**Hand-over after the visit to the regional bomb-disposal unit**

They want a long manipulator pole on a wheeled tripod. One operator stands at the tail, watches a screen, and picks up a suspect object without going near it. Two other units would buy the same, so plan on 100 a year.

What they need:
- 4.2 m from tail to fingertips in normal use, lifting 10 kg at that length.
- The operator may do the lifting by hand, with no more than 150 N at the tail.
- Under power, at the far end: lower the object, turn it to any angle, and grip it. Objects measure up to 130 mm across.
- The pole's support adjusts at least from 1.1 to 1.35 m above the floor, for car boots and counters.
- The stand rolls through a 900 mm door.
- It comes apart for a van with a 2.2 m load floor, and weighs no more than 26 kg in all.
- Outdoor use, rain included, from -20 to 45 °C.
- One button stops all powered motion, but the picture must stay on.

What it must fit:
- Their 12 V, 7 Ah sealed lead-acid batteries, 151 x 65 x 94 mm plus terminals. They want 4 hours at a mean draw of 20 W.
- Their camera and monitor, both with 1/4-20 UNC threads.
- Their stock castors: M10 stem, 75 mm wheel, 100 mm high.

Price: they compare us with simple hand poles, so works cost should stay near EUR 3,500. There is no budget for special tooling that 100 a year can't repay.

Our shop is a general machine builder's: saws, welding, lathes, sheet-metal work, machining centres, printers and an assembly bench. Regular suppliers do castings, extrusions, mouldings, gears, rubber, springs, coatings and circuit boards.

---

**What 10 kg does at 4.2 m**

1. **Load cases.** With the wrist straight, the jaws are 2.24 m from the boom pivot: 98 N x 2.24 m = 219 N m. At the wrist the payload asks 98 N x 1.11 m = 109 N m. The forearm's own weight brings that to about 146 N m, by estimate.

2. **The operator lifts on a see-saw.** A motor or lock that held 219 N m would tip the stand. To hold the load hands-off, a 24 kg machine needs its tipping edge 0.66 m from the column, so its feet on a 1.32 m radius. That fails the door. Balancing the payload with weight at the tail needs nearly 12 kg more, and breaks the 26 kg limit. So the hand works at 1.86 m: 219 / 1.86 = 118 N, plus up to 10 N for imbalance. Battery and a 14 mm steel plate hang at the tail, where they balance the empty boom.

**A stand that passes the door and stays up**

3. **Tripod.** Legs of 25 x 1.5 mm square tube splay 27 degrees and put the castor stems on a 435 mm radius. Over wheels turned outward the stand is about 872 mm wide. A 50 mm column slides in a 60 mm one. A hand clamp holds it, and an 8 mm pin in 110 mm steps catches it if the clamp is slack.

4. **A pitch lock that slips first.** With the castors trailing inward, the stand bears 237 N x 0.195 m = 46 N m. The empty boom asks an estimated 21. Four disc springs press two friction discs with 2.4 kN: 2 x 0.35 x 2,400 N x 16 mm = 27 N m, between the two. The lever stops on the pivot screw's shoulder, so pulling harder adds nothing.

**A 4.2 m boom in a 2.2 m van**

5. **Telescope.** One tube won't fit the van. Four nested aluminium tubes of 56, 50, 42 and 34 mm do, with slit collars between them. On each collar a hand screw sets the length, and a cap screw lets the sections come apart. The longest piece, forearm and front section, is 1.92 m with the wrist straight.

6. **Main tube, 50 x 2 mm.** With the front section out, the payload puts 98 N x 2.25 m = 220 N m on it at the saddle clamp: 220,000 / 3,480 mm³ = 63 MPa. Own weight adds some 40 MPa by estimate, against 276 MPa yield. A 40 x 2 mm tube would see 102 MPa from the payload alone and sag twice as much.

7. **Guides.** Acetal rings on the inner tubes fill the gap to the outer ones, but for the 0.4 mm of play that drawn and coated tube needs. Bonded aluminium rings stop the sections from pulling apart.

**Power at the far end**

8. **Wrist: a bought linear actuator.** A gearmotor on the hinge would need 146 N m and a brake, a heavy and costly unit more than a metre from the pivot. An actuator of 2,500 N and 100 mm stroke works on a lever of about 80 mm, and its screw locks itself. The lever falls to 72 mm at 50 degrees (180 N m) and 50 mm at 76 degrees (125 N m).

9. **Roll: the motors stand still.** If the grip motor turned with the claw, its current would need slip rings. Instead a push rod runs through a hollow spindle in two 25 x 42 x 9 mm ball bearings, so the claw turns without end. A 3 N m gearmotor drives it through 22 and 42 teeth: 3 x 42/22, less losses, is 5.4 N m. That turns 10 kg held 50 mm off the axis (4.9 N m). A spring-applied brake holds when power goes.

10. **Grip.** A Tr10x2 screw pushes the rod with 800 N. Through the links each finger gets 66 N m, or about 200 N at the jaws, 325 mm out. With rubber at a friction of 0.5, 10 kg needs 98 N a jaw. The screw takes about 0.8 N m of the motor's 1.1. A needle bearing lets the rod roll under thrust.

11. **Supply and cords.** A 12-core cord lies coiled in each of the front, main and middle tubes and plugs into the next. The last one ends on a socket at the wrist, and a plug-in cable crosses the hinge in a loop. The stop button cuts the motor supply; camera and monitor are fed ahead of it.

**What 100 a year and EUR 3,500 allow**

12. **No dies, moulds or patterns.** A EUR 10,000 mould would add EUR 100 to each of the first year's machines. So shapes come from tube, bar, plate and powder. Motors are brushed and have no encoders: the operator sees the angles on the screen.

**Making**
- Boom, column and legs: sawn aluminium 6061 tube, drilled or slotted.
- Collars, saddle, housing blocks, fingers: milled. Slits need straight access for a cutter.
- Yoke and wrist fork: turned, then milled. Stop rings and ferrules: turned.
- Links, braces, side plates, battery box: laser-cut, bent where needed.
- Control case: printed in PA12, with melted-in inserts.
- Bushes and nut: phosphor bronze. Roll gears: hobbed C45.
- Bought: actuator, two gearmotors, bearings, disc springs, switches, connectors.

**Assembly and service**
1. Bond the pan socket into the inner column; fit leg collar and outer column, then legs, braces and castors.
2. Build the boom from the tail forward, plugging each cord before its tube closes over it.
3. Hinge the yoke to the saddle and set its spigot in the stand.
4. Build roll drive and grip drive, join them on three tie bars, fit one side plate and the forearm, then close the gasketed housing.
5. Screw on the claw from the front. It comes off the same way with the housing shut.
6. Hinge the forearm, pin in the actuator, add monitor, controls and battery, then balance and test.

**Check against the brief**
- 4.2 m: met, 4.24 m to the tail tube's cap; the battery box reaches 70 mm further.
- 10 kg: to be tested. The calculation has one thin spot: on the raised stand, nose 43 degrees up and wrist fully bent, it asks about 124 N m of the actuator's 125, before friction in the hinge, so it may not lift there. The knuckle's horn has to give a longer lever at full bend, or the actuator more force, before release.
- 150 N at the tail: to be worked out again with the prop. Without it, at the 4.2 m setting and with the pitch lock slack: 128 N with the boom level, and about 140 N, pressed straight down, with its nose 40 degrees down. A tight lock adds 15 to 20 N, which makes some 160 N with the nose down: missed, unless the lever is slackened for the lift or the hand gets a longer arm. With the middle section pushed right in, the payload alone asks about 164 N, also over the limit, until the boom is balanced anew in its saddle.
- Lower, turn, grip: lowering is met, as the wrist's 76 degrees take the jaws down 1.1 m from a level boom. The opening is met, with the jaws 150 mm apart at the heel and 200 mm at the tips. Turning 10 kg is met while its centre lies within 50 mm of the roll axis. The pads' hold on a wet 10 kg object is to be tested.
- Support height 1.1 to 1.35 m: met, 0.97 to 1.52 m in steps.
- 900 mm door: met, 872 mm, with the boom in line with the door.
- 2.2 m van: met, 1.92 m.
- 26 kg: missed, by estimate. The pieces add up to 23.7 kg and the cords to some 0.5, so 24.2 kg, or 26.4 with the second battery, and the prop comes on top. Where the mass can come off without upsetting the balance has to be worked out, and the machine then weighed.
- 4 hours: missed on one battery. 84 Wh / 20 W = 4.2 h nominal, but lead-acid gives at most some 85% at this rate, or 3.6 h, and I expect a worse miss near -20 °C. A second battery comes along, kept warm and swapped in halfway. Four hand screws hold the box lid, since thread-locked ones would ask for a key and fresh locker at each swap; the pair is to be tested in the cold. One of these screws stands 18 mm from the tail tube, right where the hand closes round it, so the grip is to be tried in winter gloves.
- Rain and temperature: to be tested. The drive housing is gasketed; the battery box has open seams that vent and drain. The actuator, monitor, fuse holder and battery plug have no sealing class named yet; their makers have to be asked.
- Stop button: met. The screws and the roll brake hold.
- Battery, 1/4-20 and M10 fits: met for the battery, with 153 x 72.5 x 104 mm of room for it and its terminals, and for the monitor and the 100 mm castors. The camera's bracket needs a thread in each side, 52 mm apart, which the unit has to confirm.
- Cost: not costed; every piece has to be priced before release. Sawn, milled and laser-cut pieces, brushed motors and the bought actuator serve it.

**Trade-offs I accept, and two I can't**
- If the operator lets go under load, the boom drops until an end lies on the floor. A short, straight boom on the raised column can meet its 45 degree stop first, and the load then tips the stand. The boom needs a prop to the floor that bears the load as soon as the tail is let go, and balance and tail force have to be worked out with it. Until then a safe let-go is missed: the model that follows doesn't have the prop yet, and can't be released without it.
- The boom must be balanced anew after a section is moved.
- Column height is set with the boom lifted off.
- The stand tips at an estimated 13 degrees, or 8.5 with the column raised, with the boom balanced. Level ground can't be counted on outdoors, so the castor stems stand on a 435 mm radius: on 358 mm the tipping edge would lie at 157 mm instead of 195, and the angles would be 11 and 7 degrees. The empty boom's 21 N m of imbalance shifts the weight 21 / 237 = 0.089 m toward that edge and leaves some 7 and 4.5 degrees, so on steeper ground it can tip. That stays open: the unit has to say what slopes it works on, and the stand may need outriggers that fold for the door. It is also to be tried on a slope with the boom that far out of balance.

design.py (build123d, millimetres) builds the pieces and their assembly, and ends with product, the parts list, where each made piece names the folder of its shop programs. Part 1 of 4:

FILE: design.py
"""Tripod-mounted telescopic bomb-disposal manipulator, 4.2 m, with powered wrist, roll and grip."""

from math import acos, atan2, cos, degrees, dist, hypot, pi, radians, sin, tan

from build123d import *


# ---------------------------------------------------------------- shop standards
PITCHES = {2: 0.4, 3: 0.5, 4: 0.7, 5: 0.8, 6: 1, 6.35: 1.27, 8: 1.25, 10: 1.5}
CLEAR = {2: 2.4, 3: 3.4, 4: 4.5, 5: 5.5, 6: 6.6, 6.35: 6.8, 8: 9}
CAMERA_THREAD = 6.35  # 1/4-20 UNC
BOND, SLIP, PLAY, RUN = 0.2, 0.2, 0.1, 0.05  # room on the diameter: glued, sliding, in a pressed bush or a groove, running
TUBE_PLAY = 0.4  # room on the diameter where a drawn and coated tube slides
PRESS, HEAVY_PRESS, BEARING_PRESS = 0.04, 0.06, 0.01  # interference in a reamed hole, in a turned bore and in a ball bearing (k6)
SHEET, SKIN, STEEL_SHEET, RETAINER_T, LEAD_IN = 2, 1.5, 1.5, 2.5, 0.5
CORD_D, CORE_D, CABLE_D, LEAD_D, WIRE_D, GROMMET_HOLE, PANEL_HOLE = 8.5, 1.6, 6, 4, 2, 10, 16 + SLIP
KEY_PIN = (4, 8)  # it clocks a bonded joint and backs the glue, on the far side

# ---------------------------------------------------------------- pose and ranges
PITCH, PITCH_LIMIT = 15, 45
WRIST, WRIST_RANGE = 24, (-0.5, 76.5)  # from one limit switch of the actuator to the other
COLUMN_LIFT, FRONT_OUT, MID_OUT, TAIL_OUT, HUB_LIFT = 550, 100, 180, 120, 261.7
GRIP_SHUT, GRIP_OPEN = 4.4, 46  # travel of the push rod; the pads meet at 3.8 and are then squeezed

# ---------------------------------------------------------------- tripod
LEG_BEARINGS, LEG_SPLAY = (80, 200, 320), 27
LEG_SIZE, LEG_WALL, LEG_HEAD, LEG_LENGTH, LEG_BRACE = 25, 1.5, 12, 800, 748  # the last three from the top bolt
HINGE_R, HINGE_Z, EAR, EAR_R = 64, 835, 7, 77
FOOT_PLUG, FOOT_BORE, FOOT_INSET, CASTER_STEM = 60, (16, 54), 4, 15
CASTER_H, CASTER_D, CASTER_W, CASTER_TRAIL, CASTER_HEADING = 100, 75, 26, 22, 72
LEG_GAP, BRACE_GAP = LEG_SIZE + 0.4, LEG_SIZE + 0.8  # room for the powder coat, in the milled fork and in the bent channel
FOOT_R = HINGE_R + (HINGE_Z - CASTER_H) * tan(radians(LEG_SPLAY)) - FOOT_INSET
BRACE_Z = HINGE_Z - LEG_BRACE * cos(radians(LEG_SPLAY))
HUB_PIN_R, HUB_D, HUB_T, HUB_LUG_R = 53, 80, 16, 61
BRACE_SPAN = HINGE_R + LEG_BRACE * sin(radians(LEG_SPLAY)) - HUB_PIN_R
BRACE_H, BRACE_T, BRACE_EYE, BRACE_CUT = 23, 3, 9, 14
SLEEVE_D, SLEEVE_Z, SLEEVE_L, SLEEVE_SCREW, SLEEVE_BEARING = 68, 108, 70, 32, 265
STAR_T, STAR_D, STAR_SLOT_R, NECK_D, NECK_BEARING = 26, 76, 38, 62, -134  # the clamp's handle turns between two forks
STAR_Z = HINGE_Z - STAR_T / 2

# ---------------------------------------------------------------- tubes (diameter, wall) and their clamps
COLUMN, INNER_COLUMN = (60, 1.5), (50, 1.5)
WRIST_TUBE, FRONT_TUBE, MAIN_TUBE, MID_TUBE, TAIL_TUBE = (60, 1.8), (56, 1.5), (50, 2), (42, 2), (34, 2)
CLAMP_L, SLIT, CROSS_SLIT, COLLAR_LIP, COLLAR_L = 18, 3, 2, 24, 44
LUG_W, LUG_SCREW, LUG_TIP, LUG_FILLET, SLIT_SHORT = 22, 7.5, 14, 5, 4
FRONT_COLLAR_D, MID_COLLAR_D, TAIL_COLLAR_D = 62, 60, 54
GUIDE_HEAD, GUIDE_PLUG, GUIDE_WALL, GUIDE_PIN, GUIDE_PIN_D = 12, 20, 4, 10, 4
STOP_RING_L, STOP_RING_PLAY = 20, 0.6
GUIDE_WELL, WELL_MOUTH, FRONT_STOP_BORE = 30, 4, 49
CLAMP_TOP = STAR_Z + STAR_T + 1 + CLAMP_L + 2 * CROSS_SLIT
COLUMN_TOP, INNER_FOOT = STAR_Z + 21, 135
CAP_D, CAP_T, CAP_PLUG, CAP_PIN, DRAIN_D = 64, 3, 12, 5, 6
HEIGHT_PIN, HEIGHT_PIN_Z, HEIGHT_PIN_BEARING, HEIGHT_STEP, HEIGHT_PIN_TIP, HEIGHT_PIN_OUT = 8, 790, 260, 110, 8, 75

# ---------------------------------------------------------------- head
PIVOT_Z, PIVOT_D, SADDLE_RISE = 913, 12, 56
PAN_D, PAN_BUSH_D, PAN_BUSH_L, PAN_FLANGE_D, PAN_FLANGE = 25, 29, 14, 44, 2
HEAD_D, SOCKET_FLANGE, SOCKET_FLOOR, SOCKET_L = 62, 15, 3, 42
DRUM_L, DRUM_ROOM, KNOB_Z, KNOB_BEARING = 10.5, 0.6, 9.5, 75  # the pan lock
DRUM_GROOVE, KNOB_DOG, SPIGOT_TIP = (39, 4.4), (4, 3), (18, 12)  # (diameter, length) each
YOKE_Z = CLAMP_TOP + SOCKET_FLOOR + PAN_FLANGE
SPIGOT_L = SOCKET_L + 2 * PAN_FLANGE + SPIGOT_TIP[1]
TONGUE, CHEEKS, CHEEK_R = 24, 52, 21
FRICTION_DISC, FRICTION_PLATE, FRICTION_STEM = (22.4, 40, 2), 4, 20  # disc: (bore, diameter, thickness)
DISC_SPRING, DISC_FREE, DISC_FITTED, DISC_COUNT, PIVOT_SHOULDER = (12.2, 31.5, 1.5), 2.35, 1.8, 4, 70  # DIN 2093, in series
PIVOT_SPACER = (20, 10)  # (diameter, length)
LEVER_ANGLE, SOCKET_PIN_Z, SOCKET_PIN_BEARING = 65, 15, 170
BUSH_D, BUSH_L, BUSH_FLANGE_D, BUSH_FLANGE = 16, 10, 22, 1.5
SADDLE_L, SADDLE_D, SADDLE_END = 52, 66, 92

# ---------------------------------------------------------------- stations along the boom, from the saddle toward the tail
WRIST_X, LUG_X, FRONT_COLLAR_X, MID_COLLAR_X, TAIL_COLLAR_X = -1125, -844, -366, 868, 1462
MONITOR_X, CONTROL_X, HANGER_X, BOX_X, TAIL_END = 1604, 1738, 1916, 1926, 1945
FRONT_START, MAIN_START, MID_START, TAIL_START = -970, -671, 478, 1140
FRONT_IN = -SADDLE_END - FRONT_COLLAR_X
FRONT_FERRULE, MID_FERRULE, TAIL_FERRULE = (61, 50), (56, 73), (50, 33)
MID_BEAD, CONE_L, CONE_NOSE, CONE_TIP_D, FRONT_LUG_DROP = (62, 18), 88, 30, 37, 25

# ---------------------------------------------------------------- wrist
FORK_D, FORK_R, FORK_SLOT, FORK_L, FORK_SOCKET, FORK_ROOM, FORK_CHEEKS = 66, 30, 36, 110, 44, (52, 42), 50
FORK_PORT, FORK_FLAT, LEAD_PORT_ANGLE = 53, (30.5, 24), 50  # flat: (from the axis, length); the angle is from the top
FORK_PIN = FORK_L - FORK_SOCKET / 2
LUG_D, LUG_L, LUG_RISE, EYE_D, EYE_W, EYE_R = 70, 36, 78, 8, 12, 13
LUG_STEP = (12, 46, 7)  # the shoulder in front of the post: (length, height, radius)
HORN_EYE, HORN_KNEE, HORN_ROOT, HORN_NOOK, KNUCKLE_R = (25, 80), (-25, 99), (-44, 27), (-10, 70), 20
KNUCKLE_X, KNUCKLE_H, KNUCKLE_SCREW, KNUCKLE_SEAT = -87, 54, 15, 3
KNUCKLE_POCKET, HORN_FLUTE, KNUCKLE_RECESS = ((-60, -16), (-28, -11), (-28, 11), (-60, 16)), ((-56, 36), (-22, 78), 16), 8
PLUG_FLANGE, PLUG_L, PLUG_FLOOR, PLUG_BORE, PLUG_PIN = 8, 48, 13, 49, 32
FOREARM_TUBE, HARNESS_PORT, HARNESS_HOLE, CAMERA_PORT = (60, 1.5), -185, 16, -283
ACTUATOR_SHUT, ACTUATOR_STROKE, ACTUATOR_BODY, ACTUATOR_ROD = 255, 100, 238, 20
GEAR_CASE, ACTUATOR_MOTOR = (24, 28, 46), (43, 44, 98)  # (from the eye, length, width); (rise, diameter, length)

# ---------------------------------------------------------------- drive housing; x runs back from its face along the claw's axis
NOSE_X, CLAW_RISE = -742, 25
HOUSING_L, HOUSING_H, HOUSING_W, HOUSING_R, COVER_WRAP = 318, 132, 66, 46, 72
MID = -CLAW_RISE
TOP, BOTTOM = MID + HOUSING_H / 2 - SKIN, MID - HOUSING_H / 2 + SKIN
ARC_X, ARC_Z = HOUSING_L - HOUSING_R, HOUSING_H / 2 - HOUSING_R
NOSE_L, NOSE_WALL, NOSE_SKIRT, NOSE_RAIL, NOSE_NOTCH = 42, 4, -65, (20, 14), (34, -28)
NOSE_DRAIN, TIE_HEAD = 3.5, (7.5, 4.5)
GASKET_T, GASKET_SEAT, GASKET_RIM, SPACER_D = 3, 2, 8, 10  # foam, free and squeezed
ROLL_BEARING, THRUST_BEARING, NOSE_LIP, BEARING_LAP = (25, 42, 9), (10, 26, 8), 2.5, 4  # 6905 and 6000
BULKHEAD_X, BULKHEAD_T, BULKHEAD_BOSS, BULKHEAD_L, WINDOW = 146, 10, 40, 19, (39, 56, -49)
REAR_X, REAR_L, REAR_NECK_D, REAR_END, REAR_LIP, REAR_PIN = 288, 24, 65, 345, 3, 332
NOSE_SCREW_X, SIDE_SCREW_Z, COVER_SCREW_Y, COVER_SCREW_ANGLE = 10, 56, 12, 45
NOSE_SCREWS = [(NOSE_SCREW_X, MID + k * SIDE_SCREW_Z) for k in (1, 0, -1)]
BULKHEAD_SCREWS = [(BULKHEAD_X + BULKHEAD_T / 2, MID + k * SIDE_SCREW_Z) for k in (1, -1)]
REAR_SCREWS = [(x, MID + k * z) for x, z in ((294, 51), (305, 36)) for k in (1, -1)]
SIDE_SCREWS = NOSE_SCREWS + BULKHEAD_SCREWS + REAR_SCREWS
CAMERA_X, CAMERA_RISE, CAMERA_DIP, CAMERA_D, CAMERA_SPAN = BULKHEAD_SCREWS[0][0], 54, 4, 48, (-82, 45)
CAMERA_GLAND = (24, 40, -6)  # (diameter, length, off the axis)
BRACKET_L, BRACKET_W = 24, 52

# ---------------------------------------------------------------- roll and grip drives
MODULE, GEAR_TEETH, PINION_TEETH, BACKLASH, GEAR_X, GEAR_FACE = 1.25, 42, 22, 0.15, 45, 9
GEAR_HUB, PINION_HUB = (36, 16), (20, 16)  # (diameter, length over all)
KEY_W, KEY_L, KEY_ROOM, GEAR_KEY_SEAT, PINION_KEY_SEAT = 4, 14, 0.3, 11.3, 3.5  # DIN 6885 keys; the seats' floors from the axis, shallow in the hollow spindle
PINION_Z = -MODULE * (GEAR_TEETH + PINION_TEETH) / 2
MOTOR_D, MOTOR_OFFSET, MOTOR_PCD, MOTOR_BOSS, SHAFT_D, SHAFT_L, SHAFT_FLAT = 37, 7, 31, (12, 6), 6, 21, 0.5  # 37 mm gearmotor face
ROLL_MOTOR_D, ROLL_PCD, ROLL_BOSS, ROLL_SHAFT, ROLL_THREAD = 42, 35, (25, 2), (12, 24), 8  # 42 mm planetary gearbox face
ROLL_MOTOR_X, GRIP_MOTOR_X, ROLL_MOTOR, GRIP_MOTOR, ROLL_BRAKE = 62, 206, (52, 36, 57), (24, 36, 57), 18  # (gearbox, can diameter, can length)
PLATE_T, PLATE_R, PLATE_EAR, PILLAR_Y, PILLAR_D, PILOT = 4, 21, 5.5, 25.5, 10, (7, 2)
MOTOR_HOLES = [(MOTOR_PCD / 2 * cos(radians(a)), MOTOR_PCD / 2 * sin(radians(a)) - MOTOR_OFFSET) for a in (60, 120, 240, 300)]
ROLL_HOLES = [(ROLL_PCD / 2 * cos(radians(a)), ROLL_PCD / 2 * sin(radians(a))) for a in (45, 135, 225, 315)]
ROLL_PILLAR, GRIP_PILLAR = ROLL_MOTOR_X - PLATE_T - NOSE_L, GRIP_MOTOR_X - PLATE_T - BULKHEAD_X - BULKHEAD_T
ROLL_RETAINER, THRUST_RETAINER, ROD_RETAINER = (56, 46), (36, 28), (32, 24)  # (side, screw spacing)
FLANGE_D, FLANGE_T, FLANGE_GAP, FLANGE_PCD, SPINDLE_PILOT, SPINDLE_SHOULDER = 48, 10, 1, 38, (26, 3), 30
SPINDLE_END, SPINDLE_BORE, CIRCLIP = GEAR_X + GEAR_HUB[1], 19, (23.9, 1.2, 31)  # DIN 471 25 x 1.2
SPINDLE_RELIEF, SEAT_TAPER, SPACER_RIB, ROLL_SPACER_L = 24.8, 1, (37, 4), NOSE_L - NOSE_LIP - 2 * ROLL_BEARING[2]  # rib: (diameter, width)
YOKE_X = -FLANGE_GAP - FLANGE_T
FLANGE_SCREW_X, FLANGE_HEAD, GEAR_KEY_X = YOKE_X - 12, 8, GEAR_X + GEAR_HUB[1] / 2
ROD_D, ROD_BUSH_D, ROD_BUSH_L, WIPER_ROOM, ROD_BORE, ROD_FLANGE = 18, 21, 16, 2.6, (11, 58), (26, 3)
NEEDLE_BEARING, NEEDLE_WASHER = (12, 26, 4), 1  # AXK 1226 between two AS 1226 washers
CARRIAGE_X, CARRIAGE_L, CARRIAGE_RECESS, CARRIAGE_FORK = 72, 22, ROD_FLANGE[1] + NEEDLE_BEARING[2] + PLAY, (18, 37.5)  # fork: (width, height)
TIE_D, TIE_SEAT, TIE_THREAD, GUIDE_Z = 8, 3, 13, 33
TIE_BARS = [(0, GUIDE_Z), (26, -58), (-26, -58)]  # (y, z); the first one also guides the carriage
TIE_L = BULKHEAD_X - NOSE_L + 2 * TIE_SEAT
SCREW_D, SCREW_LEAD, SCREW_X, SCREW_RELIEF, SCREW_COLLAR, SCREW_THREAD, SCREW_END = 10, 2, 66, (7.4, 139), (14, 143), 173, 183  # Tr10 x 2
SPACER_L, COUPLING, COUPLING_X, COUPLING_SCREW = 4, (16, 24), 173.5, 5.5
SCREW_NUT_X = BULKHEAD_X + 2 * THRUST_BEARING[2] + SPACER_L
SWITCH_SIZE, SWITCH_HOLES, LEVER_HINGE, LEVER_TIP = (20, 10, 6.4), (9.5, 2), (8, -4.4), (-8.5, -10.6)  # subminiature micro switch, about its middle
SWITCH_TRIP, SWITCH_Z = 6.3, -6.5  # the lever's place 0.5 past its operating point; the switches' middle
SWITCH_SHUT = 6  # the current limit ends the closing; the switch stops the rod only if the pads are missing
STRIKER_X, STRIKER_D, STRIKER_L, STRIKER_SEAT = 82, 3, 18, 7
RAIL_Y, RAIL_START, RAIL_END, RAIL_SPAN, RAIL_FOOT, RAIL_SCREW_Y, RAIL_SCREWS = 28, 60, 141, (-15, 23), (5, 18.5), 22.5, (10, 18)  # foot: (from z, to y)
SWITCH_Y = RAIL_Y - SWITCH_SIZE[2] / 2
SWITCH_X = (STRIKER_X - SWITCH_SHUT - STRIKER_D / 2 - SWITCH_TRIP, STRIKER_X + GRIP_OPEN + STRIKER_D / 2 + SWITCH_TRIP)
JUNCTION_X, JUNCTION, CABLE_TIE = 212, (15, 44), (222, 4.8, 1.2)  # (diameter, length); (x, width, thickness)
JUNCTION_Z = -MOTOR_OFFSET - (MOTOR_D + JUNCTION[0]) / 2

# ---------------------------------------------------------------- claw; (x, z) of the upper half
FINGER_PIVOT, ELBOW, CROSS_PIN = (-45, 26), (-103, 100), (-158, 14)
FINGER_T, FINGER_EYE, FINGER_PIN, LINK_PIN = 10, 13, 8, 8
TIP_X, JAW_GAP, JAW_NOTCH, JAW_HEEL = -421, 8.4, (-370, 20), -320
FINGER_THROAT = [(-128, 44, -26), (-66, 24, 8)]  # arcs of the outline: (x, z, radius)
FINGER_BACK = [(-102, 112, 19), (-386, 60, -20), (-417, 38, 4)]
FLUTES, FLUTE_DEPTH = [((-136, 96), (-300, 42), 30), ((-67, 46), (-86, 73), 22)], 3.5
PAD_L, PAD_T = 48, 3
LINK_W, LINK_T, LINK_BOW, SIDE_PLAY = 18, 2.5, 10, 0.2
CROSSHEAD, CLAW_W, CLAW_CHEEKS, CLAW_NECK, CLAW_NOSE, CLAW_SLOT = (20, 46), 40, 30, 22, (-73, 17), -28

# ---------------------------------------------------------------- tail
TAIL_CLAMP_D, TAIL_CLAMP_L, TAIL_FLAT, HANGER_DROP, HANGER_SCREW_Y = 46, 28, 26, 42, 16
BALL_RISE, BALL_STUD, MONITOR_SIZE, MONITOR_OFFSET, MONITOR_TILT, MONITOR_ROLL = 13, 17, (188, 22, 128), 34, 15, 11
CASE_SIZE, CASE_WALL, CASE_R, LID_T, CASE_BOSS = (120, 64, 34), 2.5, 6, 3, (54, 26)
CASE_Z = TAIL_TUBE[0] / 2
CASE_TOP = CASE_Z + CASE_SIZE[2]
CRADLE_X, CRADLE_W, CRADLE_SCREW_Y, STRAP_T, STRAP_GAP = 28, 12, 25, 4, 1
SLOT_X, CASE_SLOT, TUBE_SLOT, SEAL_SIZE = -45, (20, 12, 2), (23, 15, 3.5), (24, 18, 3)  # slots: (length, width, radius), the cord's plug passes
CASE_PORT_Y, CASE_PORT_Z, STOP_X, BATTERY_PORT_X, LID_STOP_D, PIN_PASS = 13, 38, -12, 24, 6, (GUIDE_PIN_D + CORD_D) / 2 + SLIP
COILS = ((1045, 525, 28, 8), (385, -595, 35, 16), (-770, -960, 35, 6))  # (from x, to x, diameter, turns) in the mid, main and front tubes
BOARD_SIZE, BOARD_R, BOARD_X, BOARD_HOLES, BOARD_RISE = (82, 56, 1.6), 2, 8, (37, 24), 3
BOARD_Z = CASE_Z + CASE_WALL + BOARD_RISE
BOARD_PLUGS = {  # the middle of each socket's pins on the board
    "battery": (16, 14), "stop": (0, 11), "harness": (-34, -4), "monitor": (-24, -22.5), "switches": (1.5, 23), "accessory": (1, -22)}
JOYSTICK_AT, ROCKER_AT, GUARD_AT = (40, 0), (12, -12), (-38, 16)
BOX_SIZE, BOX_LAP, BOX_SCREW, BOX_CORNER, BOX_RELIEF = (184, 74, 124), 15, (70, 9), 0.5, 4.5
BATTERY, BATTERY_PAD, BATTERY_STOP = (151, 65, 94), 3, (40, 18, 30)  # 12 V 7 Ah block
FLOOR_PAD, SIDE_PAD, TOP_PAD = (120, 36, BATTERY_PAD), (120, 70, 5), (40, 30, 12)
ROCKER_HOLE, CLINCH_HOLE, KEY_HOLE = (19.2, 12.9), 5.4, 8
BOX_PANEL_X, MAIN_SWITCH_Z, FUSE_Z, JACK_Z, OUTLET_AT = -75, -44, -68, -88, (6, -17)
BATTERY_X = BOX_SIZE[0] / 2 - STEEL_SHEET - 2 - BATTERY[0] / 2
BALLAST, BALLAST_Y, BALLAST_SCREW_X = (174, 40, 14), -2, 45
BALLAST_TOP = -BOX_SIZE[2] + STEEL_SHEET + BALLAST[2]
BATTERY_Z = BALLAST_TOP + BATTERY_PAD
STOP_SCREW_X, STOP_SCREW_Y = BATTERY_X - BATTERY[0] / 2 - 11, (-14, 6)

X, Y, Z = Vector(1, 0, 0), Vector(0, 1, 0), Vector(0, 0, 1)
BASE = (Align.CENTER, Align.CENTER, Align.MIN)
HANG = (Align.CENTER, Align.CENTER, Align.MAX)
CUT = Mode.SUBTRACT
THIRDS = (0, 120, 240)


# ================================================================ sketches and features
def bore_of(tube):
    return tube[0] - 2 * tube[1]


def polar(r, angle, z=0):
    return Vector(r * cos(radians(angle)), r * sin(radians(angle)), z)


def square(spacing):
    return [(i * spacing / 2, j * spacing / 2) for i in (1, -1) for j in (1, -1)]


def outline(plane, corners):
    """A closed outline; a corner's third figure is its radius."""
    with BuildSketch(plane) as sketch:
        with BuildLine():
            Polyline(*[c[:2] for c in corners], close=True)
        make_face()
        for x, y, r in [c for c in corners if len(c) == 3]:
            fillet(sketch.vertices().sort_by_distance((x, y, 0))[0], r)
    return sketch.sketch


def half_section(*corners):
    """Half the section of a turned piece from (diameter, z) corners; a third figure is a chamfer."""
    with BuildSketch(Plane.XZ) as sketch:
        with BuildLine():
            Polyline(*[(c[0] / 2, c[1]) for c in corners], close=True)
        make_face()
        for d, z, size in [c for c in corners if len(c) == 3]:
            chamfer(sketch.vertices().sort_by_distance((d / 2, z, 0))[0], size)
    return sketch.sketch


def wrap(plane, circles):
    """The outline of a band laid anticlockwise round (x, y, radius) circles; a negative radius is a hollow."""
    runs = []
    for (x0, y0, r0), (x1, y1, r1) in zip(circles, circles[1:] + circles[:1]):
        out = atan2(y1 - y0, x1 - x0) - acos((r0 - r1) / hypot(x1 - x0, y1 - y0))
        runs.append(((x0 + r0 * cos(out), y0 + r0 * sin(out)), (x1 + r1 * cos(out), y1 + r1 * sin(out))))
    with BuildSketch(plane) as sketch:
        with BuildLine():
            for (start, end), (after, _) in zip(runs, runs[1:] + runs[:1]):
                run = Line(start, end)
                if dist(end, after) > 1e-6:
                    TangentArc(end, after, tangent=run % 1)
        make_face()
    return sketch.sketch


def rounded(plane, centre, width, height, radius):
    with BuildSketch(plane) as sketch:
        with Locations(centre):
            RectangleRounded(width, height, radius)
    return sketch.sketch


def slot(plane, start, end, width):
    return wrap(plane, [(*start, width / 2), (*end, width / 2)])


def pegs(spots, along, d, length, mode=Mode.ADD):
    with Locations(*[Plane(origin=spot, z_dir=along) for spot in spots]):
        Cylinder(d / 2, length, align=BASE, mode=mode)


def holes(spots, along, d, depth):
    pegs(spots, along, d, depth, CUT)


def cross_holes(spots, along, d, width):
    holes([Vector(spot) - along * width for spot in spots], along, d, 2 * width)


def lead_ins(spots, along, d):
    with Locations(*[Plane(origin=spot, z_dir=along) for spot in spots]):
        Cone(d / 2 + LEAD_IN, d / 2, LEAD_IN, align=BASE, mode=CUT)


def seats(spots, along, d, depth):
    """Bores with a lead-in at the mouth."""
    holes(spots, along, d, depth)
    lead_ins(spots, along, d)


def through_seats(spots, along, d, width):
    """Bores through a width that is centred on the spots, with a lead-in at both ends."""
    seats([Vector(spot) - along * width / 2 for spot in spots], along, d, width)
    lead_ins([Vector(spot) + along * width / 2 for spot in spots], -along, d)


def tapped(spots, along, d, depth):
    """Blind threads; the tap drill goes two pitches deeper."""
    holes(spots, along, d, depth)
    holes(spots, along, round(d - PITCHES[d], 1), depth + 2 * PITCHES[d])


def block(corner, opposite, mode=Mode.ADD):
    with Locations((Vector(corner) + Vector(opposite)) / 2):
        Box(*[abs(size) for size in Vector(opposite) - Vector(corner)], mode=mode)


def turned(*corners):
    with BuildPart() as piece:
        revolve(half_section(*corners), Axis.Z)
    return piece.part


def ring(bore, d, length, edge=LEAD_IN):
    return turned((bore, 0, edge), (d, 0, edge), (d, length, edge), (bore, length, edge))


def tube(size, length, ports=(), pin=None):
    """A sawn tube; ports are (z, side, diameter) holes in one wall, and a pin may cross it at a height."""
    with BuildPart() as piece:
        Cylinder(size[0] / 2, length, align=BASE)
        Cylinder(bore_of(size) / 2, length, align=BASE, mode=CUT)
        for z, side, d in ports:
            holes([(0, 0, z)], side, d, size[0])
        if pin:
            cross_holes([(0, 0, pin)], Y, GUIDE_PIN_D, size[0])
    return piece.part


def channel(plane, width, height, t):
    """The section of a bent U, outside sizes, standing on its web."""
    w = width / 2
    return outline(plane, [(-w, height), (-w, 0, 2 * t), (w, 0, 2 * t), (w, height), (w - t, height), (w - t, t, t), (t - w, t, t), (t - w, height)])


def lug_outline(plane, d, flat=0):
    """A ring of diameter d with a pinch lug toward +x and, if asked, a squared side toward +y."""
    r = d / 2
    with BuildSketch(plane) as sketch:
        Circle(r)
        with Locations(((r + LUG_TIP) / 2, 0)):
            RectangleRounded(r + LUG_TIP, LUG_W, 2)
        if flat:
            with Locations((0, flat / 2)):
                Rectangle(d, flat)
        fillet([v for v in sketch.vertices() if abs(abs(v.Y) - LUG_W / 2) < 0.01 and r / 2 < v.X < r + 0.01], LUG_FILLET)
    return sketch.sketch


def pinch(d, z0, z1, *screws, turn=0):
    """Slits the lug from z0 to z1, and drills one ear and taps the other for each M6 screw."""
    out, across = polar(1, turn), polar(1, turn + 90)
    with Locations(Rot(0, 0, turn) * Pos(0, 0, z0)):
        Box(d, SLIT, z1 - z0, align=(Align.MIN, Align.CENTER, Align.MIN), mode=CUT)
    spots = [out * (d / 2 + LUG_SCREW) + Z * z for z in screws]
    holes(spots, -across, CLEAR[6], LUG_W / 2)
    holes(spots, across, 6, LUG_W / 2)


# ================================================================ tripod
def make_leg():
    with BuildPart() as leg:
        extrude(rounded(Plane.XY.offset(LEG_HEAD), (0, 0), LEG_SIZE, LEG_SIZE, LEG_WALL), LEG_HEAD + LEG_LENGTH, dir=-Z)
        Box(LEG_SIZE - 2 * LEG_WALL, LEG_SIZE - 2 * LEG_WALL, 2 * LEG_LENGTH, mode=CUT)
        cross_holes([(0, 0, 0), (0, 0, -LEG_BRACE)], Y, CLEAR[6], LEG_SIZE)
    return leg.part


def foot_sole():
    """The level face that the caster screws into, in the frame of the slanted foot."""
    drop = (HINGE_Z - CASTER_H) / cos(radians(LEG_SPLAY)) - LEG_LENGTH
    return Plane(Pos(0, 0, -drop) * Rot(0, LEG_SPLAY, 0) * Pos(-FOOT_INSET, 0, 0))


def make_foot():
    plug, sole = LEG_SIZE - 2 * LEG_WALL - SLIP, foot_sole()
    with BuildPart() as foot:
        extrude(rounded(Plane.XY, (0, 0), LEG_SIZE, LEG_SIZE, LEG_WALL), 2 * LEG_SIZE, dir=-Z)
        split(bisect_by=sole)
        extrude(rounded(Plane.XY, (0, 0), plug, plug, LEG_WALL), FOOT_PLUG, dir=Z)
        holes([(0, 0, FOOT_PLUG)], -Z, *FOOT_BORE)
        cross_holes([(0, 0, LEG_LENGTH - LEG_BRACE)], Y, CLEAR[6], LEG_SIZE)
        tapped([sole.origin], sole.z_dir, 10, CASTER_STEM + 2.5)
    return foot.part


def make_brace():
    """A channel whose ears straddle the hub's lug and the leg; the folded leg lies in it."""
    web, width = BRACE_EYE - BRACE_H, BRACE_GAP + 2 * BRACE_T
    with BuildPart() as brace:
        extrude(channel(Plane.YZ.shift_origin((0, 0, web)).offset(BRACE_CUT), width, BRACE_H, BRACE_T), BRACE_SPAN - 2 * BRACE_CUT, dir=X)
        for side in (1, -1):
            extrude(slot(Plane.XZ.offset(side * BRACE_GAP / 2), (0, 0), (BRACE_SPAN, 0), 2 * BRACE_EYE), BRACE_T, dir=-side * Y)
        cross_holes([(0, 0, 0), (BRACE_SPAN, 0, 0)], Y, CLEAR[6], width)
    return brace.part


def star(d, reach, width, root):
    """A ring with three arms."""
    with BuildSketch() as sketch:
        Circle(d / 2)
        with PolarLocations(reach / 2, 3):
            RectangleRounded(reach, width, 2)
        fillet([v for v in sketch.vertices() if abs(hypot(v.X, v.Y) - d / 2) < 0.01], root)
    return sketch.sketch


def make_leg_collar():
    """Three forks for the legs, and above them the slit neck that clamps the inner column."""
    height, slit_z = CLAMP_TOP - STAR_Z, STAR_T + 1
    with BuildPart() as collar:
        extrude(star(STAR_D, EAR_R, LEG_GAP + 2 * EAR, 7), STAR_T, dir=Z)
        for turn in THIRDS:
            extrude(rounded(Plane.XY.rotated((0, 0, turn)), (STAR_SLOT_R + EAR_R / 2, 0), EAR_R, LEG_GAP, 7), STAR_T, dir=Z, mode=CUT)
            cross_holes([polar(HINGE_R, turn, STAR_T / 2)], polar(1, turn + 90), CLEAR[6], LEG_GAP)
        extrude(lug_outline(Plane.XY.offset(STAR_T).rotated((0, 0, NECK_BEARING)), NECK_D), height - STAR_T, dir=Z)
        seats([(0, 0, height)], -Z, INNER_COLUMN[0] + TUBE_PLAY, height)
        seats([(0, 0, 0)], Z, COLUMN[0] + BOND, COLUMN_TOP - STAR_Z)
        with Locations(Rot(0, 0, NECK_BEARING) * Pos(SLIT_SHORT, 0, STAR_T)):
            Box(NECK_D, 2 * NECK_D, slit_z + CROSS_SLIT - STAR_T, align=(Align.MIN, Align.CENTER, Align.MIN), mode=CUT)
        pinch(NECK_D, slit_z, height, height - CLAMP_L / 2, turn=NECK_BEARING)
    return collar.part


def make_brace_hub():
    with BuildPart() as hub:
        extrude(star(HUB_D, HUB_LUG_R, LEG_SIZE, 5), HUB_T, dir=Z)
        through_seats([(0, 0, HUB_T / 2)], Z, SLEEVE_D + BOND, HUB_T)
        for turn in THIRDS:
            cross_holes([polar(HUB_PIN_R, turn, HUB_T / 2)], polar(1, turn + 90), CLEAR[6], LEG_SIZE)
    return hub.part


def make_hub_sleeve():
    bore = COLUMN[0] + TUBE_PLAY
    with BuildPart() as sleeve:
        revolve(half_section((bore, 0, LEAD_IN), (SLEEVE_D, 0, 1.5), (SLEEVE_D, SLEEVE_L, LEAD_IN), (bore, SLEEVE_L, LEAD_IN)), Axis.Z)
        holes([(0, 0, SLEEVE_SCREW)], X, 4, SLEEVE_D)
    return sleeve.part


def make_outer_column():
    ports = [(HEIGHT_PIN_Z - SLEEVE_Z, polar(k, HEIGHT_PIN_BEARING), HEIGHT_PIN + SLIP) for k in (1, -1)]
    return tube(COLUMN, COLUMN_TOP - SLEEVE_Z, ports + [(CAP_PLUG / 2, side, CAP_PIN) for side in (Y, -Y)])


def make_column_cap():
    """Closes the outer column but for a drain and stops the hub"""
    plug = bore_of(COLUMN) - SLIP
    with BuildPart() as cap:
        revolve(half_section((DRAIN_D, -CAP_T), (CAP_D, -CAP_T, 1), (CAP_D, 0), (plug, 0), (plug, CAP_PLUG, LEAD_IN), (plug - 4, CAP_PLUG), (plug - 4, 0),
            (DRAIN_D, 0)), Axis.Z)
        cross_holes([(0, 0, CAP_PLUG / 2)], Y, CAP_PIN, plug)
    return cap.part


def make_inner_column():
    """The height pin goes through one of its six pairs of holes, and bears the boom if the clamp is slack"""
    length, lifts = CLAMP_TOP - INNER_FOOT, range(0, COLUMN_LIFT + 1, HEIGHT_STEP)
    ports = [(HEIGHT_PIN_Z - INNER_FOOT - lift, polar(k, HEIGHT_PIN_BEARING), CLEAR[HEIGHT_PIN]) for lift in lifts for k in (1, -1)]
    return tube(INNER_COLUMN, length, ports + [(length - SOCKET_PIN_Z, polar(1, SOCKET_PIN_BEARING), KEY_PIN[0])], pin=GUIDE_PIN)


def guide_ring(inner, outer, closed=True, well=0, edge=1):
    """Plugs the inner tube and slides in the outer one; in the boom its floor carries the cord's socket"""
    plug, head = bore_of(inner) - SLIP, bore_of(outer) - TUBE_PLAY
    bore, floor, end = bore_of(inner) - 2 * GUIDE_WALL, well + GUIDE_WALL - GUIDE_HEAD, well + GUIDE_PLUG
    inside = [(bore, floor), (PANEL_HOLE, floor), (PANEL_HOLE, well - GUIDE_HEAD)] if closed else [(bore, -GUIDE_HEAD, 1)]
    if well:
        inside += [(bore, well - GUIDE_HEAD), (bore, -GUIDE_HEAD, WELL_MOUTH)]
    with BuildPart() as guide:
        revolve(half_section(*inside, (head, -GUIDE_HEAD, edge), (head, 0), (plug, 0), (plug, end, 1), (bore, end)), Axis.Z)
        cross_holes([(0, 0, well + GUIDE_PIN)], Y, GUIDE_PIN_D, plug)
    return guide.part


def stop_ring(inner, outer):
    """Bonded on the inner tube; it meets the collar's lip at full extension"""
    return ring(inner[0] + BOND, bore_of(outer) - STOP_RING_PLAY, STOP_RING_L, 0.2)


def make_column_guide():
    return guide_ring(INNER_COLUMN, COLUMN, closed=False)


def make_column_stop():
    return stop_ring(INNER_COLUMN, COLUMN)


# ================================================================ head
def flanged_bush(bore, d, length, flange_d, flange):
    return turned((bore, flange, 0.3), (flange_d, flange), (flange_d, 0), (d, 0), (d, -length, LEAD_IN), (bore, -length))


def make_pan_socket():
    """Bonded and pinned in the inner column. The yoke's drum turns in its well, where the pan knob bears on it."""
    plug, end, well = bore_of(INNER_COLUMN) - BOND, SOCKET_FLOOR - SOCKET_L, PAN_FLANGE_D + DRUM_ROOM
    with BuildPart() as socket:
        revolve(half_section((PAN_BUSH_D, end, LEAD_IN), (plug, end, 1), (plug, 0), (HEAD_D, 0), (HEAD_D, SOCKET_FLANGE, LEAD_IN),
            (well, SOCKET_FLANGE, LEAD_IN), (well, SOCKET_FLOOR), (PAN_BUSH_D, SOCKET_FLOOR, LEAD_IN)), Axis.Z)
        holes([(0, 0, -SOCKET_PIN_Z)], polar(1, SOCKET_PIN_BEARING), KEY_PIN[0], plug)
        holes([(0, 0, KNOB_Z)], polar(1, KNOB_BEARING), 6, HEAD_D)
    return socket.part


def make_pan_bush():
    return flanged_bush(PAN_D, PAN_BUSH_D + HEAVY_PRESS, PAN_BUSH_L, PAN_FLANGE_D, PAN_FLANGE)


def make_pivot_bush():
    """The reamer is run through each pair again once it is pressed in."""
    return flanged_bush(PIVOT_D, BUSH_D + PRESS, BUSH_L, BUSH_FLANGE_D, BUSH_FLANGE)


PAD_FACE, SHOULDER_END = TONGUE / 2 + FRICTION_DISC[2], PIVOT_SHOULDER - CHEEKS / 2
STACK_END = SHOULDER_END - PIVOT_SPACER[1]
PAD_BACK = STACK_END - DISC_COUNT * DISC_FITTED


def yoke_blank(top=PIVOT_Z - YOKE_Z + CHEEK_R):
    (tip_d, tip), (groove_d, groove) = SPIGOT_TIP, DRUM_GROOVE
    low, high = [CLAMP_TOP + KNOB_Z - YOKE_Z + k * groove / 2 for k in (-1, 1)]
    return [(0, -SPIGOT_L), (tip_d, -SPIGOT_L), (PAN_D - PLAY, tip - SPIGOT_L), (PAN_D - PLAY, 0), (PAN_FLANGE_D, 0, LEAD_IN), (PAN_FLANGE_D, low),
        (groove_d, low), (groove_d, high), (PAN_FLANGE_D, high), (PAN_FLANGE_D, DRUM_L), (HEAD_D, DRUM_L, LEAD_IN), (HEAD_D, top), (0, top)]


def make_yoke():
    """The pan spigot, its drum and the two cheeks of the pitch hinge; the floor between them is the pitch stop.

    It stays on the boom. The pan knob's tip runs in the drum's groove; with the knob three turns out, the spigot lifts out of the stand
    """
    pivot = PIVOT_Z - YOKE_Z
    floor = pivot - CHEEK_R
    with BuildPart() as yoke:
        for side, inner in ((1, PAD_FACE), (-1, PAD_FACE + FRICTION_PLATE + SLIP)):
            cheek = wrap(Plane.XZ.offset(side * inner), [(CHEEK_R, floor, 0), (0, pivot, CHEEK_R), (-CHEEK_R, floor, 0)])
            extrude(cheek, CHEEKS / 2 - inner, dir=-side * Y)
        Cylinder(HEAD_D / 2, 2 * HEAD_D, align=BASE, mode=Mode.INTERSECT)
        revolve(half_section(*yoke_blank(floor)), Axis.Z)
        seats([(0, -CHEEKS / 2, pivot)], Y, PIVOT_D, CHEEKS / 2)
        seats([(0, CHEEKS / 2, pivot)], -Y, FRICTION_STEM, CHEEKS / 2)
    return yoke.part


def make_friction_pad():
    """Its stem slides in one cheek, and its straight edge on the yoke's floor; the disc springs squeeze the two friction discs with it"""
    edge, length, stem = CHEEK_R - PLAY, PAD_BACK - PAD_FACE, FRICTION_STEM - PLAY
    with BuildPart() as pad:
        extrude(wrap(Plane.XY, [(CHEEK_R, edge, 0), (-CHEEK_R, edge, 0), (0, 0, CHEEK_R)]), FRICTION_PLATE, dir=Z)
        pegs([(0, 0, 0)], Z, stem, length)
        through_seats([(0, 0, length / 2)], Z, PIVOT_D, length)
    return pad.part


def make_pivot_spacer():
    """Lies between the disc springs and the washer, so that they stay on the screw's shoulder while the lever is slack"""
    return ring(PIVOT_D + SLIP, *PIVOT_SPACER, 0.2)


def make_saddle():
    """A ring round the saddle tube with a tongue below it; the tongue's corners land on the yoke."""
    heel = (CHEEK_R - SADDLE_L / 2 * sin(radians(PITCH_LIMIT))) / cos(radians(PITCH_LIMIT))
    with BuildPart() as saddle:
        with BuildSketch(Plane.YZ) as section:
            Circle(SADDLE_D / 2)
            Rectangle(TONGUE, SADDLE_RISE + CHEEK_R, align=(Align.CENTER, Align.MAX))
            fillet([v for v in section.vertices() if -SADDLE_D / 2 < v.Y < -1], 7)
        extrude(amount=SADDLE_L / 2, both=True)
        side = wrap(Plane.XZ, [(0, -SADDLE_RISE, CHEEK_R - 1), (SADDLE_L / 2, -SADDLE_RISE - heel, 0), (SADDLE_L / 2, SADDLE_D, 0),
            (-SADDLE_L / 2, SADDLE_D, 0), (-SADDLE_L / 2, -SADDLE_RISE - heel, 0)])
        extrude(side, SADDLE_D, both=True, mode=Mode.INTERSECT)
        through_seats([(0, 0, 0)], X, FRONT_TUBE[0] + BOND, SADDLE_L)
        through_seats([(0, 0, -SADDLE_RISE)], Y, BUSH_D, TONGUE)
    return saddle.part


def make_saddle_tube():
    return tube(FRONT_TUBE, 2 * (SADDLE_END - COLLAR_LIP))


def make_saddle_collar():
    """Bonded on the saddle tube; its slit end pinches the main tube."""
    d = FRONT_COLLAR_D
    with BuildPart() as collar:
        extrude(lug_outline(Plane.XY, d), CLAMP_L, dir=Z)
        Cylinder(d / 2, COLLAR_L, align=BASE)
        seats([(0, 0, 0)], Z, MAIN_TUBE[0] + TUBE_PLAY, COLLAR_L)
        seats([(0, 0, COLLAR_L)], -Z, FRONT_TUBE[0] + BOND, COLLAR_L - COLLAR_LIP)
        block((SLIT_SHORT, -d, CLAMP_L), (d, d, CLAMP_L + CROSS_SLIT), CUT)
        pinch(d, 0, CLAMP_L, CLAMP_L / 2)
    return collar.part


# ================================================================ boom
COLLAR_SCREWS = (CLAMP_L / 2, COLLAR_L - CLAMP_L / 2)


def clamp_collar(d, outer, inner):
    """Two clamps in one: a hand screw pinches the inner tube and a cap screw the outer one; with that slack, the sections come apart."""
    with BuildPart() as collar:
        extrude(lug_outline(Plane.XY, d), COLLAR_L, dir=Z)
        seats([(0, 0, 0)], Z, inner[0] + TUBE_PLAY, COLLAR_L)
        seats([(0, 0, COLLAR_L)], -Z, outer[0] + SLIP, COLLAR_L - COLLAR_LIP)
        block((SLIT_SHORT, -d, COLLAR_LIP - CROSS_SLIT), (d, d, COLLAR_LIP), CUT)
        pinch(d, 0, COLLAR_L, *COLLAR_SCREWS)
    return collar.part


def make_front_collar():
    return clamp_collar(FRONT_COLLAR_D, FRONT_TUBE, MAIN_TUBE)


def make_mid_collar():
    return clamp_collar(MID_COLLAR_D, MAIN_TUBE, MID_TUBE)


def make_tail_collar():
    return clamp_collar(TAIL_COLLAR_D, MID_TUBE, TAIL_TUBE)


def make_front_ferrule():
    return ring(FRONT_TUBE[0] + BOND, *FRONT_FERRULE)


def make_mid_ferrule():
    (d, length), (bead_d, bead), bore = MID_FERRULE, MID_BEAD, MAIN_TUBE[0] + BOND
    return turned((bore, 0, LEAD_IN), (d, 0, LEAD_IN), (d, length - bead - 3), (bead_d, length - bead), (bead_d, length, 1.5), (bore, length, LEAD_IN))


def make_tail_ferrule():
    return ring(MID_TUBE[0] + BOND, *TAIL_FERRULE)


def make_tail_cone():
    bore = TAIL_TUBE[0] + BOND
    return turned((bore, 0, LEAD_IN), (TAIL_COLLAR_D, 0, LEAD_IN), (TAIL_COLLAR_D, CONE_NOSE), (CONE_TIP_D, CONE_L), (bore, CONE_L))


WRIST_START = WRIST_X + FORK_L - FORK_SOCKET


def make_wrist_tube():
    return tube(WRIST_TUBE, LUG_X + LUG_L / 2 - WRIST_START, [(x - WRIST_START, -Y, KEY_PIN[0]) for x in (WRIST_X + FORK_PIN, LUG_X)])


def make_front_tube():
    return tube(FRONT_TUBE, FRONT_COLLAR_X - COLLAR_LIP - FRONT_START, [(LUG_X - FRONT_START, -Y, KEY_PIN[0])])


def make_main_tube():
    return tube(MAIN_TUBE, MID_COLLAR_X - COLLAR_LIP - MAIN_START, pin=GUIDE_WELL + GUIDE_PIN)


def make_mid_tube():
    return tube(MID_TUBE, TAIL_COLLAR_X - COLLAR_LIP - MID_START, pin=GUIDE_PIN)


def make_tail_tube():
    length, width, radius = TUBE_SLOT
    with BuildPart() as tail:
        add(tube(TAIL_TUBE, TAIL_END - TAIL_START, pin=GUIDE_PIN))
        extrude(rounded(Plane.YZ, (0, CONTROL_X + SLOT_X - TAIL_START), width, length, radius), TAIL_TUBE[0], dir=X, mode=CUT)  # cable slot
    return tail.part


def make_main_guide():
    """Its plug stands in a well, which leaves room for the coiled cord when the front section is right in"""
    return guide_ring(MAIN_TUBE, FRONT_TUBE, well=GUIDE_WELL, edge=LEAD_IN)


def make_mid_guide():
    return guide_ring(MID_TUBE, MAIN_TUBE)


def make_tail_guide():
    return guide_ring(TAIL_TUBE, MID_TUBE)


def make_front_stop():
    """Bonded in the front tube, flush with its end; the main guide meets it wherever the saddle is set, and the coiled cord passes through"""
    return ring(FRONT_STOP_BORE, bore_of(FRONT_TUBE) - BOND, MAIN_START - GUIDE_HEAD - FRONT_IN - FRONT_START, 0.2)


def make_main_stop():
    return stop_ring(MAIN_TUBE, FRONT_TUBE)


def make_mid_stop():
    return stop_ring(MID_TUBE, MAIN_TUBE)


def make_tail_stop():
    return stop_ring(TAIL_TUBE, MID_TUBE)

# ================================================================ wrist
def fork_blank():
    socket = FORK_L - FORK_SOCKET
    return [(0, -FORK_R), (FORK_D, -FORK_R), (FORK_D, FORK_L, 2), (WRIST_TUBE[0] + BOND, FORK_L, LEAD_IN), (WRIST_TUBE[0] + BOND, socket),
        (FORK_ROOM[0], socket), FORK_ROOM, (0, FORK_ROOM[1])]


def make_wrist_fork():
    """Along z from the wrist pin, and as wide as its screw's shoulder is long; the cord's socket and the actuator's lead lie on the far side, -y."""
    gap, (flat, flat_l) = TONGUE + 2 * BUSH_FLANGE + SLIP, FORK_FLAT
    with BuildPart() as fork:
        revolve(half_section(*fork_blank()), Axis.Z)
        side = wrap(Plane.XZ, [(0, 0, FORK_R), (FORK_D / 2 + 1, FORK_SLOT, 0), (FORK_D / 2 + 1, FORK_L, 0), (-FORK_D / 2 - 1, FORK_L, 0),
            (-FORK_D / 2 - 1, FORK_SLOT, 0)])
        extrude(side, FORK_D, both=True, mode=Mode.INTERSECT)
        block((-FORK_D, -gap / 2, -FORK_D), (FORK_D, gap / 2, FORK_SLOT), CUT)
        for k in (1, -1):
            block((-FORK_D, k * FORK_CHEEKS / 2, -FORK_D), (FORK_D, k * FORK_D, FORK_R / 2), CUT)
        through_seats([(0, 0, 0)], Y, PIVOT_D, FORK_CHEEKS)
        block((-FORK_D, -flat, FORK_PORT - flat_l / 2), (FORK_D, -FORK_D, FORK_PORT + flat_l / 2), CUT)
        holes([(0, 0, FORK_PORT)], -Y, PANEL_HOLE, FORK_D)
        holes([(0, 0, FORK_PORT)], polar(1, -LEAD_PORT_ANGLE), GROMMET_HOLE, FORK_D)
        holes([(0, 0, FORK_PIN)], -Y, KEY_PIN[0], FORK_D)
    return fork.part


def make_actuator_lug():
    gap, (step_l, step_h, step_r) = EYE_W + 2 * SLIP, LUG_STEP
    back, front = LUG_L / 2, -LUG_L / 2 - step_l
    with BuildPart() as lug:
        with BuildSketch(Plane.YZ.offset(front)) as section:
            Circle(LUG_D / 2)
            Rectangle(TONGUE, LUG_RISE + EYE_R, align=(Align.CENTER, Align.MIN))
            fillet([v for v in section.vertices() if 1 < v.Y < LUG_D / 2], 8)
            with Locations((0, LUG_RISE)):
                SlotOverall(2 * EYE_R + gap, gap, rotation=90, mode=CUT)
        extrude(amount=back - front)
        side = wrap(Plane.XZ, [(back, -LUG_D, 0), (back, LUG_D / 2, 0), (0, LUG_RISE, EYE_R), (-EYE_R - step_r - 2, step_h + step_r, -step_r),
            (front, step_h, 0), (front, -LUG_D, 0)])
        extrude(side, LUG_D, both=True, mode=Mode.INTERSECT)
        through_seats([((back + front) / 2, 0, 0)], X, WRIST_TUBE[0] + BOND, back - front)
        seats([(0, -TONGUE / 2, LUG_RISE)], Y, EYE_D, TONGUE)
        holes([(0, 0, 0)], Y, KEY_PIN[0], LUG_D)
    return lug.part


def make_knuckle():
    """The forearm's tongue and its bent horn, about the wrist pin."""
    gap, (eye_x, eye_z) = EYE_W + 2 * SLIP, HORN_EYE
    knee, nook, root = (HORN_KNEE[0] + 4, HORN_KNEE[1] - 9, 8), (HORN_NOOK[0] + 4, HORN_NOOK[1] - 9, -8), (HORN_ROOT[0] + 13, HORN_ROOT[1] + 6, -7)
    side = [(KNUCKLE_X, -KNUCKLE_H / 2, 0), (0, 0, KNUCKLE_R), root, nook, (eye_x, eye_z, EYE_R), knee, (KNUCKLE_X, KNUCKLE_H / 2, 0)]
    with BuildPart() as knuckle:
        extrude(wrap(Plane.XZ, side), TONGUE / 2, both=True)
        for k in (1, -1):
            extrude(outline(Plane.XZ.offset(k * TONGUE / 2), [(*c, 5) for c in KNUCKLE_POCKET]), KNUCKLE_RECESS, dir=k * Y, mode=CUT)
            extrude(slot(Plane.XZ.offset(k * TONGUE / 2), *HORN_FLUTE), KNUCKLE_RECESS, dir=k * Y, mode=CUT)
        block((eye_x - EYE_R - 1, -gap / 2, eye_z - 2 * EYE_R), (eye_x + 2 * EYE_R, gap / 2, eye_z + 2 * EYE_R), CUT)
        through_seats([(0, 0, 0)], Y, BUSH_D, TONGUE)
        through_seats([(eye_x, 0, eye_z)], Y, EYE_D, TONGUE)
        tapped([(KNUCKLE_X, 0, k * KNUCKLE_SCREW) for k in (1, -1)], X, 8, 17)
    return knuckle.part


def clip_pin(d, grip, groove_d):
    """A headed pin with a groove for a DIN 6799 clip."""
    head, groove = d + 4, grip + SLIP
    return turned((0, 2), (head, 2, LEAD_IN), (head, 0), (d - RUN, 0), (d - RUN, -groove), (groove_d, -groove), (groove_d, -groove - 0.8),
        (d - RUN, -groove - 0.8), (d - RUN, -groove - 2.8, LEAD_IN), (0, -groove - 2.8))


def make_actuator_pin():
    return clip_pin(EYE_D, TONGUE, 6)


def plug_blank():
    d, spigot = FOREARM_TUBE[0], bore_of(FOREARM_TUBE) - SLIP
    return [(0, 0), (d, 0, 2), (d, PLUG_FLANGE), (spigot, PLUG_FLANGE), (spigot, PLUG_L, 1), (PLUG_BORE, PLUG_L), (PLUG_BORE, PLUG_FLOOR), (0, PLUG_FLOOR)]


def make_forearm_plug():
    d, seat = FOREARM_TUBE[0], TONGUE + PLAY
    with BuildPart() as plug:
        revolve(half_section(*plug_blank()), Axis.Z)
        block((-d, -seat / 2, 0), (d, seat / 2, KNUCKLE_SEAT), CUT)
        holes([(k * KNUCKLE_SCREW, 0, 0) for k in (1, -1)], Z, CLEAR[8], PLUG_L)
        holes([(0, 0, PLUG_PIN)], Y, KEY_PIN[0], d)
    return plug.part


FOREARM_START = KNUCKLE_X + KNUCKLE_SEAT - PLUG_FLANGE


def make_forearm():
    length = FOREARM_START - (NOSE_X + REAR_X + REAR_LIP)
    ports = [(FOREARM_START - HARNESS_PORT, -X, HARNESS_HOLE), (FOREARM_START - CAMERA_PORT, X, GROMMET_HOLE)]
    return tube(FOREARM_TUBE, length, ports + [(z, Y, KEY_PIN[0]) for z in (PLUG_PIN - PLUG_FLANGE, FOREARM_START - NOSE_X - REAR_PIN)])


# ================================================================ drive housing
def side_threads(spots):
    for k in (1, -1):
        tapped([(x, k * HOUSING_W / 2, z) for x, z in spots], -k * Y, 5, 10)


def cover_threads(x):
    for z, along in ((TOP, -Z), (BOTTOM, Z)):
        tapped([(x, k * COVER_SCREW_Y, z) for k in (1, -1)], along, 3, 7.5)


def arc_screws(side, out=0):
    """Where the screws of the top (1) or bottom (-1) cover stand on its rolled end, and the way they point."""
    way = X * sin(radians(COVER_SCREW_ANGLE)) + Z * side * cos(radians(COVER_SCREW_ANGLE))
    return [Vector(ARC_X, k * COVER_SCREW_Y, MID + side * ARC_Z) + way * (HOUSING_R - SKIN + out) for k in (1, -1)], -way


def pillar_seats(x, z, thread):
    spots = [(x, k * PILLAR_Y, z) for k in (1, -1)]
    holes(spots, -X, PILOT[0], PILOT[1] + LEAD_IN)
    thread(spots, -X, 4, 13)


def tie_seats(x, along):
    """They are bored in one set-up with the bearing seat, so the tie bars line the lead screw up with the push rod."""
    spots = [(x, y, z) for y, z in TIE_BARS]
    seats(spots, along, TIE_D, TIE_SEAT)
    holes(spots, along, CLEAR[4], NOSE_L)


def make_nose_block():
    w, (rail_l, rail_h), (notch_w, notch_top) = HOUSING_W / 2, NOSE_RAIL, NOSE_NOTCH
    notch_h = notch_top - BOTTOM - rail_h
    with BuildPart() as nose:
        block((0, -w, NOSE_SKIRT), (NOSE_L, w, TOP))
        block((0, -w, BOTTOM), (rail_l, w, TOP))
        extrude(rounded(Plane.YZ.offset(NOSE_WALL), (0, notch_top - notch_h / 2), notch_w, notch_h, 7), NOSE_L, dir=X, mode=CUT)
        holes([(0, 0, 0)], X, ROLL_BEARING[1] - BEARING_LAP, NOSE_L)
        seats([(NOSE_L, 0, 0)], -X, ROLL_BEARING[1], NOSE_L - NOSE_LIP)
        tapped([(NOSE_L, y, z) for y, z in square(ROLL_RETAINER[1])], -X, 3, 7)
        pillar_seats(NOSE_L, PINION_Z, tapped)
        tie_seats(NOSE_L, -X)
        holes([(0, y, z) for y, z in TIE_BARS], X, *TIE_HEAD)
        holes([(0, 0, BOTTOM + NOSE_DRAIN)], X, NOSE_DRAIN, rail_l)  # it lies lowest when the claw points down
        side_threads(NOSE_SCREWS)
        cover_threads(NOSE_SCREW_X)
    return nose.part


def make_bulkhead():
    """Carries the lead screw's bearings and the grip motor; the roll motor passes through its window"""
    w, back = HOUSING_W / 2, BULKHEAD_X + BULKHEAD_T
    with BuildPart() as bulkhead:
        block((BULKHEAD_X, -w, BOTTOM), (back, w, TOP))
        extrude(rounded(Plane.YZ.offset(BULKHEAD_X), (0, 0), BULKHEAD_BOSS, BULKHEAD_BOSS, 6), BULKHEAD_L, dir=X)
        extrude(rounded(Plane.YZ.offset(BULKHEAD_X), (0, WINDOW[2]), *WINDOW[:2], 8), BULKHEAD_T, dir=X, mode=CUT)
        holes([(BULKHEAD_X, 0, 0)], X, THRUST_BEARING[1] - BEARING_LAP, BULKHEAD_L)
        seats([(BULKHEAD_X, 0, 0)], X, THRUST_BEARING[1], 2 * THRUST_BEARING[2] + SLIP)
        tie_seats(BULKHEAD_X, X)
        tapped([(BULKHEAD_X, y, z) for y, z in square(THRUST_RETAINER[1])], X, 3, 7)
        holes([(BULKHEAD_X, RAIL_SCREW_Y, z) for z in RAIL_SCREWS], X, 3, BULKHEAD_T)
        pillar_seats(back, -MOTOR_OFFSET, holes)
        side_threads(BULKHEAD_SCREWS)
        cover_threads(BULKHEAD_SCREWS[0][0])
    return bulkhead.part


def housing_outline(plane, inset):
    h, r = HOUSING_H / 2 - inset, HOUSING_R - inset
    return outline(plane, [(0, MID - h), (HOUSING_L - inset, MID - h, r), (HOUSING_L - inset, MID + h, r), (0, MID + h)])


def make_rear_block():
    with BuildPart() as rear:
        extrude(housing_outline(Plane.XZ, SKIN), HOUSING_W / 2, both=True)
        block((REAR_X, -HOUSING_W, BOTTOM), (REAR_X + REAR_L, HOUSING_W, TOP), Mode.INTERSECT)
        pegs([(REAR_X, 0, MID)], X, REAR_NECK_D, REAR_END - REAR_X)
        holes([(REAR_X, 0, MID)], X, FOREARM_TUBE[0] - 2 * REAR_LIP, REAR_L)
        seats([(REAR_END, 0, MID)], -X, FOREARM_TUBE[0] + BOND, REAR_END - REAR_X - REAR_LIP)
        holes([(REAR_PIN, 0, MID)], Y, KEY_PIN[0], REAR_NECK_D)
        side_threads(REAR_SCREWS)
        for side in (1, -1):
            tapped(*arc_screws(side), 3, 7.5)
            holes(*arc_screws(side, 1), 3, 2)
    return rear.part


def make_side_plate():
    with BuildPart() as plate:
        extrude(housing_outline(Plane.XY, 0), SKIN, dir=Z)
        holes([(x, z, 0) for x, z in SIDE_SCREWS], Z, CLEAR[5], SKIN)
    return plate.part


def make_side_gasket():
    """Closed-cell foam on a side plate; it seals on the blocks and on the covers' edges, and holds the spacers that set its squeeze"""
    post = BULKHEAD_SCREWS[0][0]
    with BuildPart() as gasket:
        extrude(housing_outline(Plane.XY, 0), GASKET_T, dir=Z)
        for start, end in ((NOSE_RAIL[0], post - SPACER_D), (post + SPACER_D, REAR_X - SPACER_D / 2)):
            extrude(rounded(Plane.XY, ((start + end) / 2, MID), end - start, HOUSING_H - 2 * GASKET_RIM, GASKET_RIM), GASKET_T, dir=Z, mode=CUT)
        holes([(x, z, 0) for x, z in SIDE_SCREWS], Z, SPACER_D - SLIP, GASKET_T)
    return gasket.part
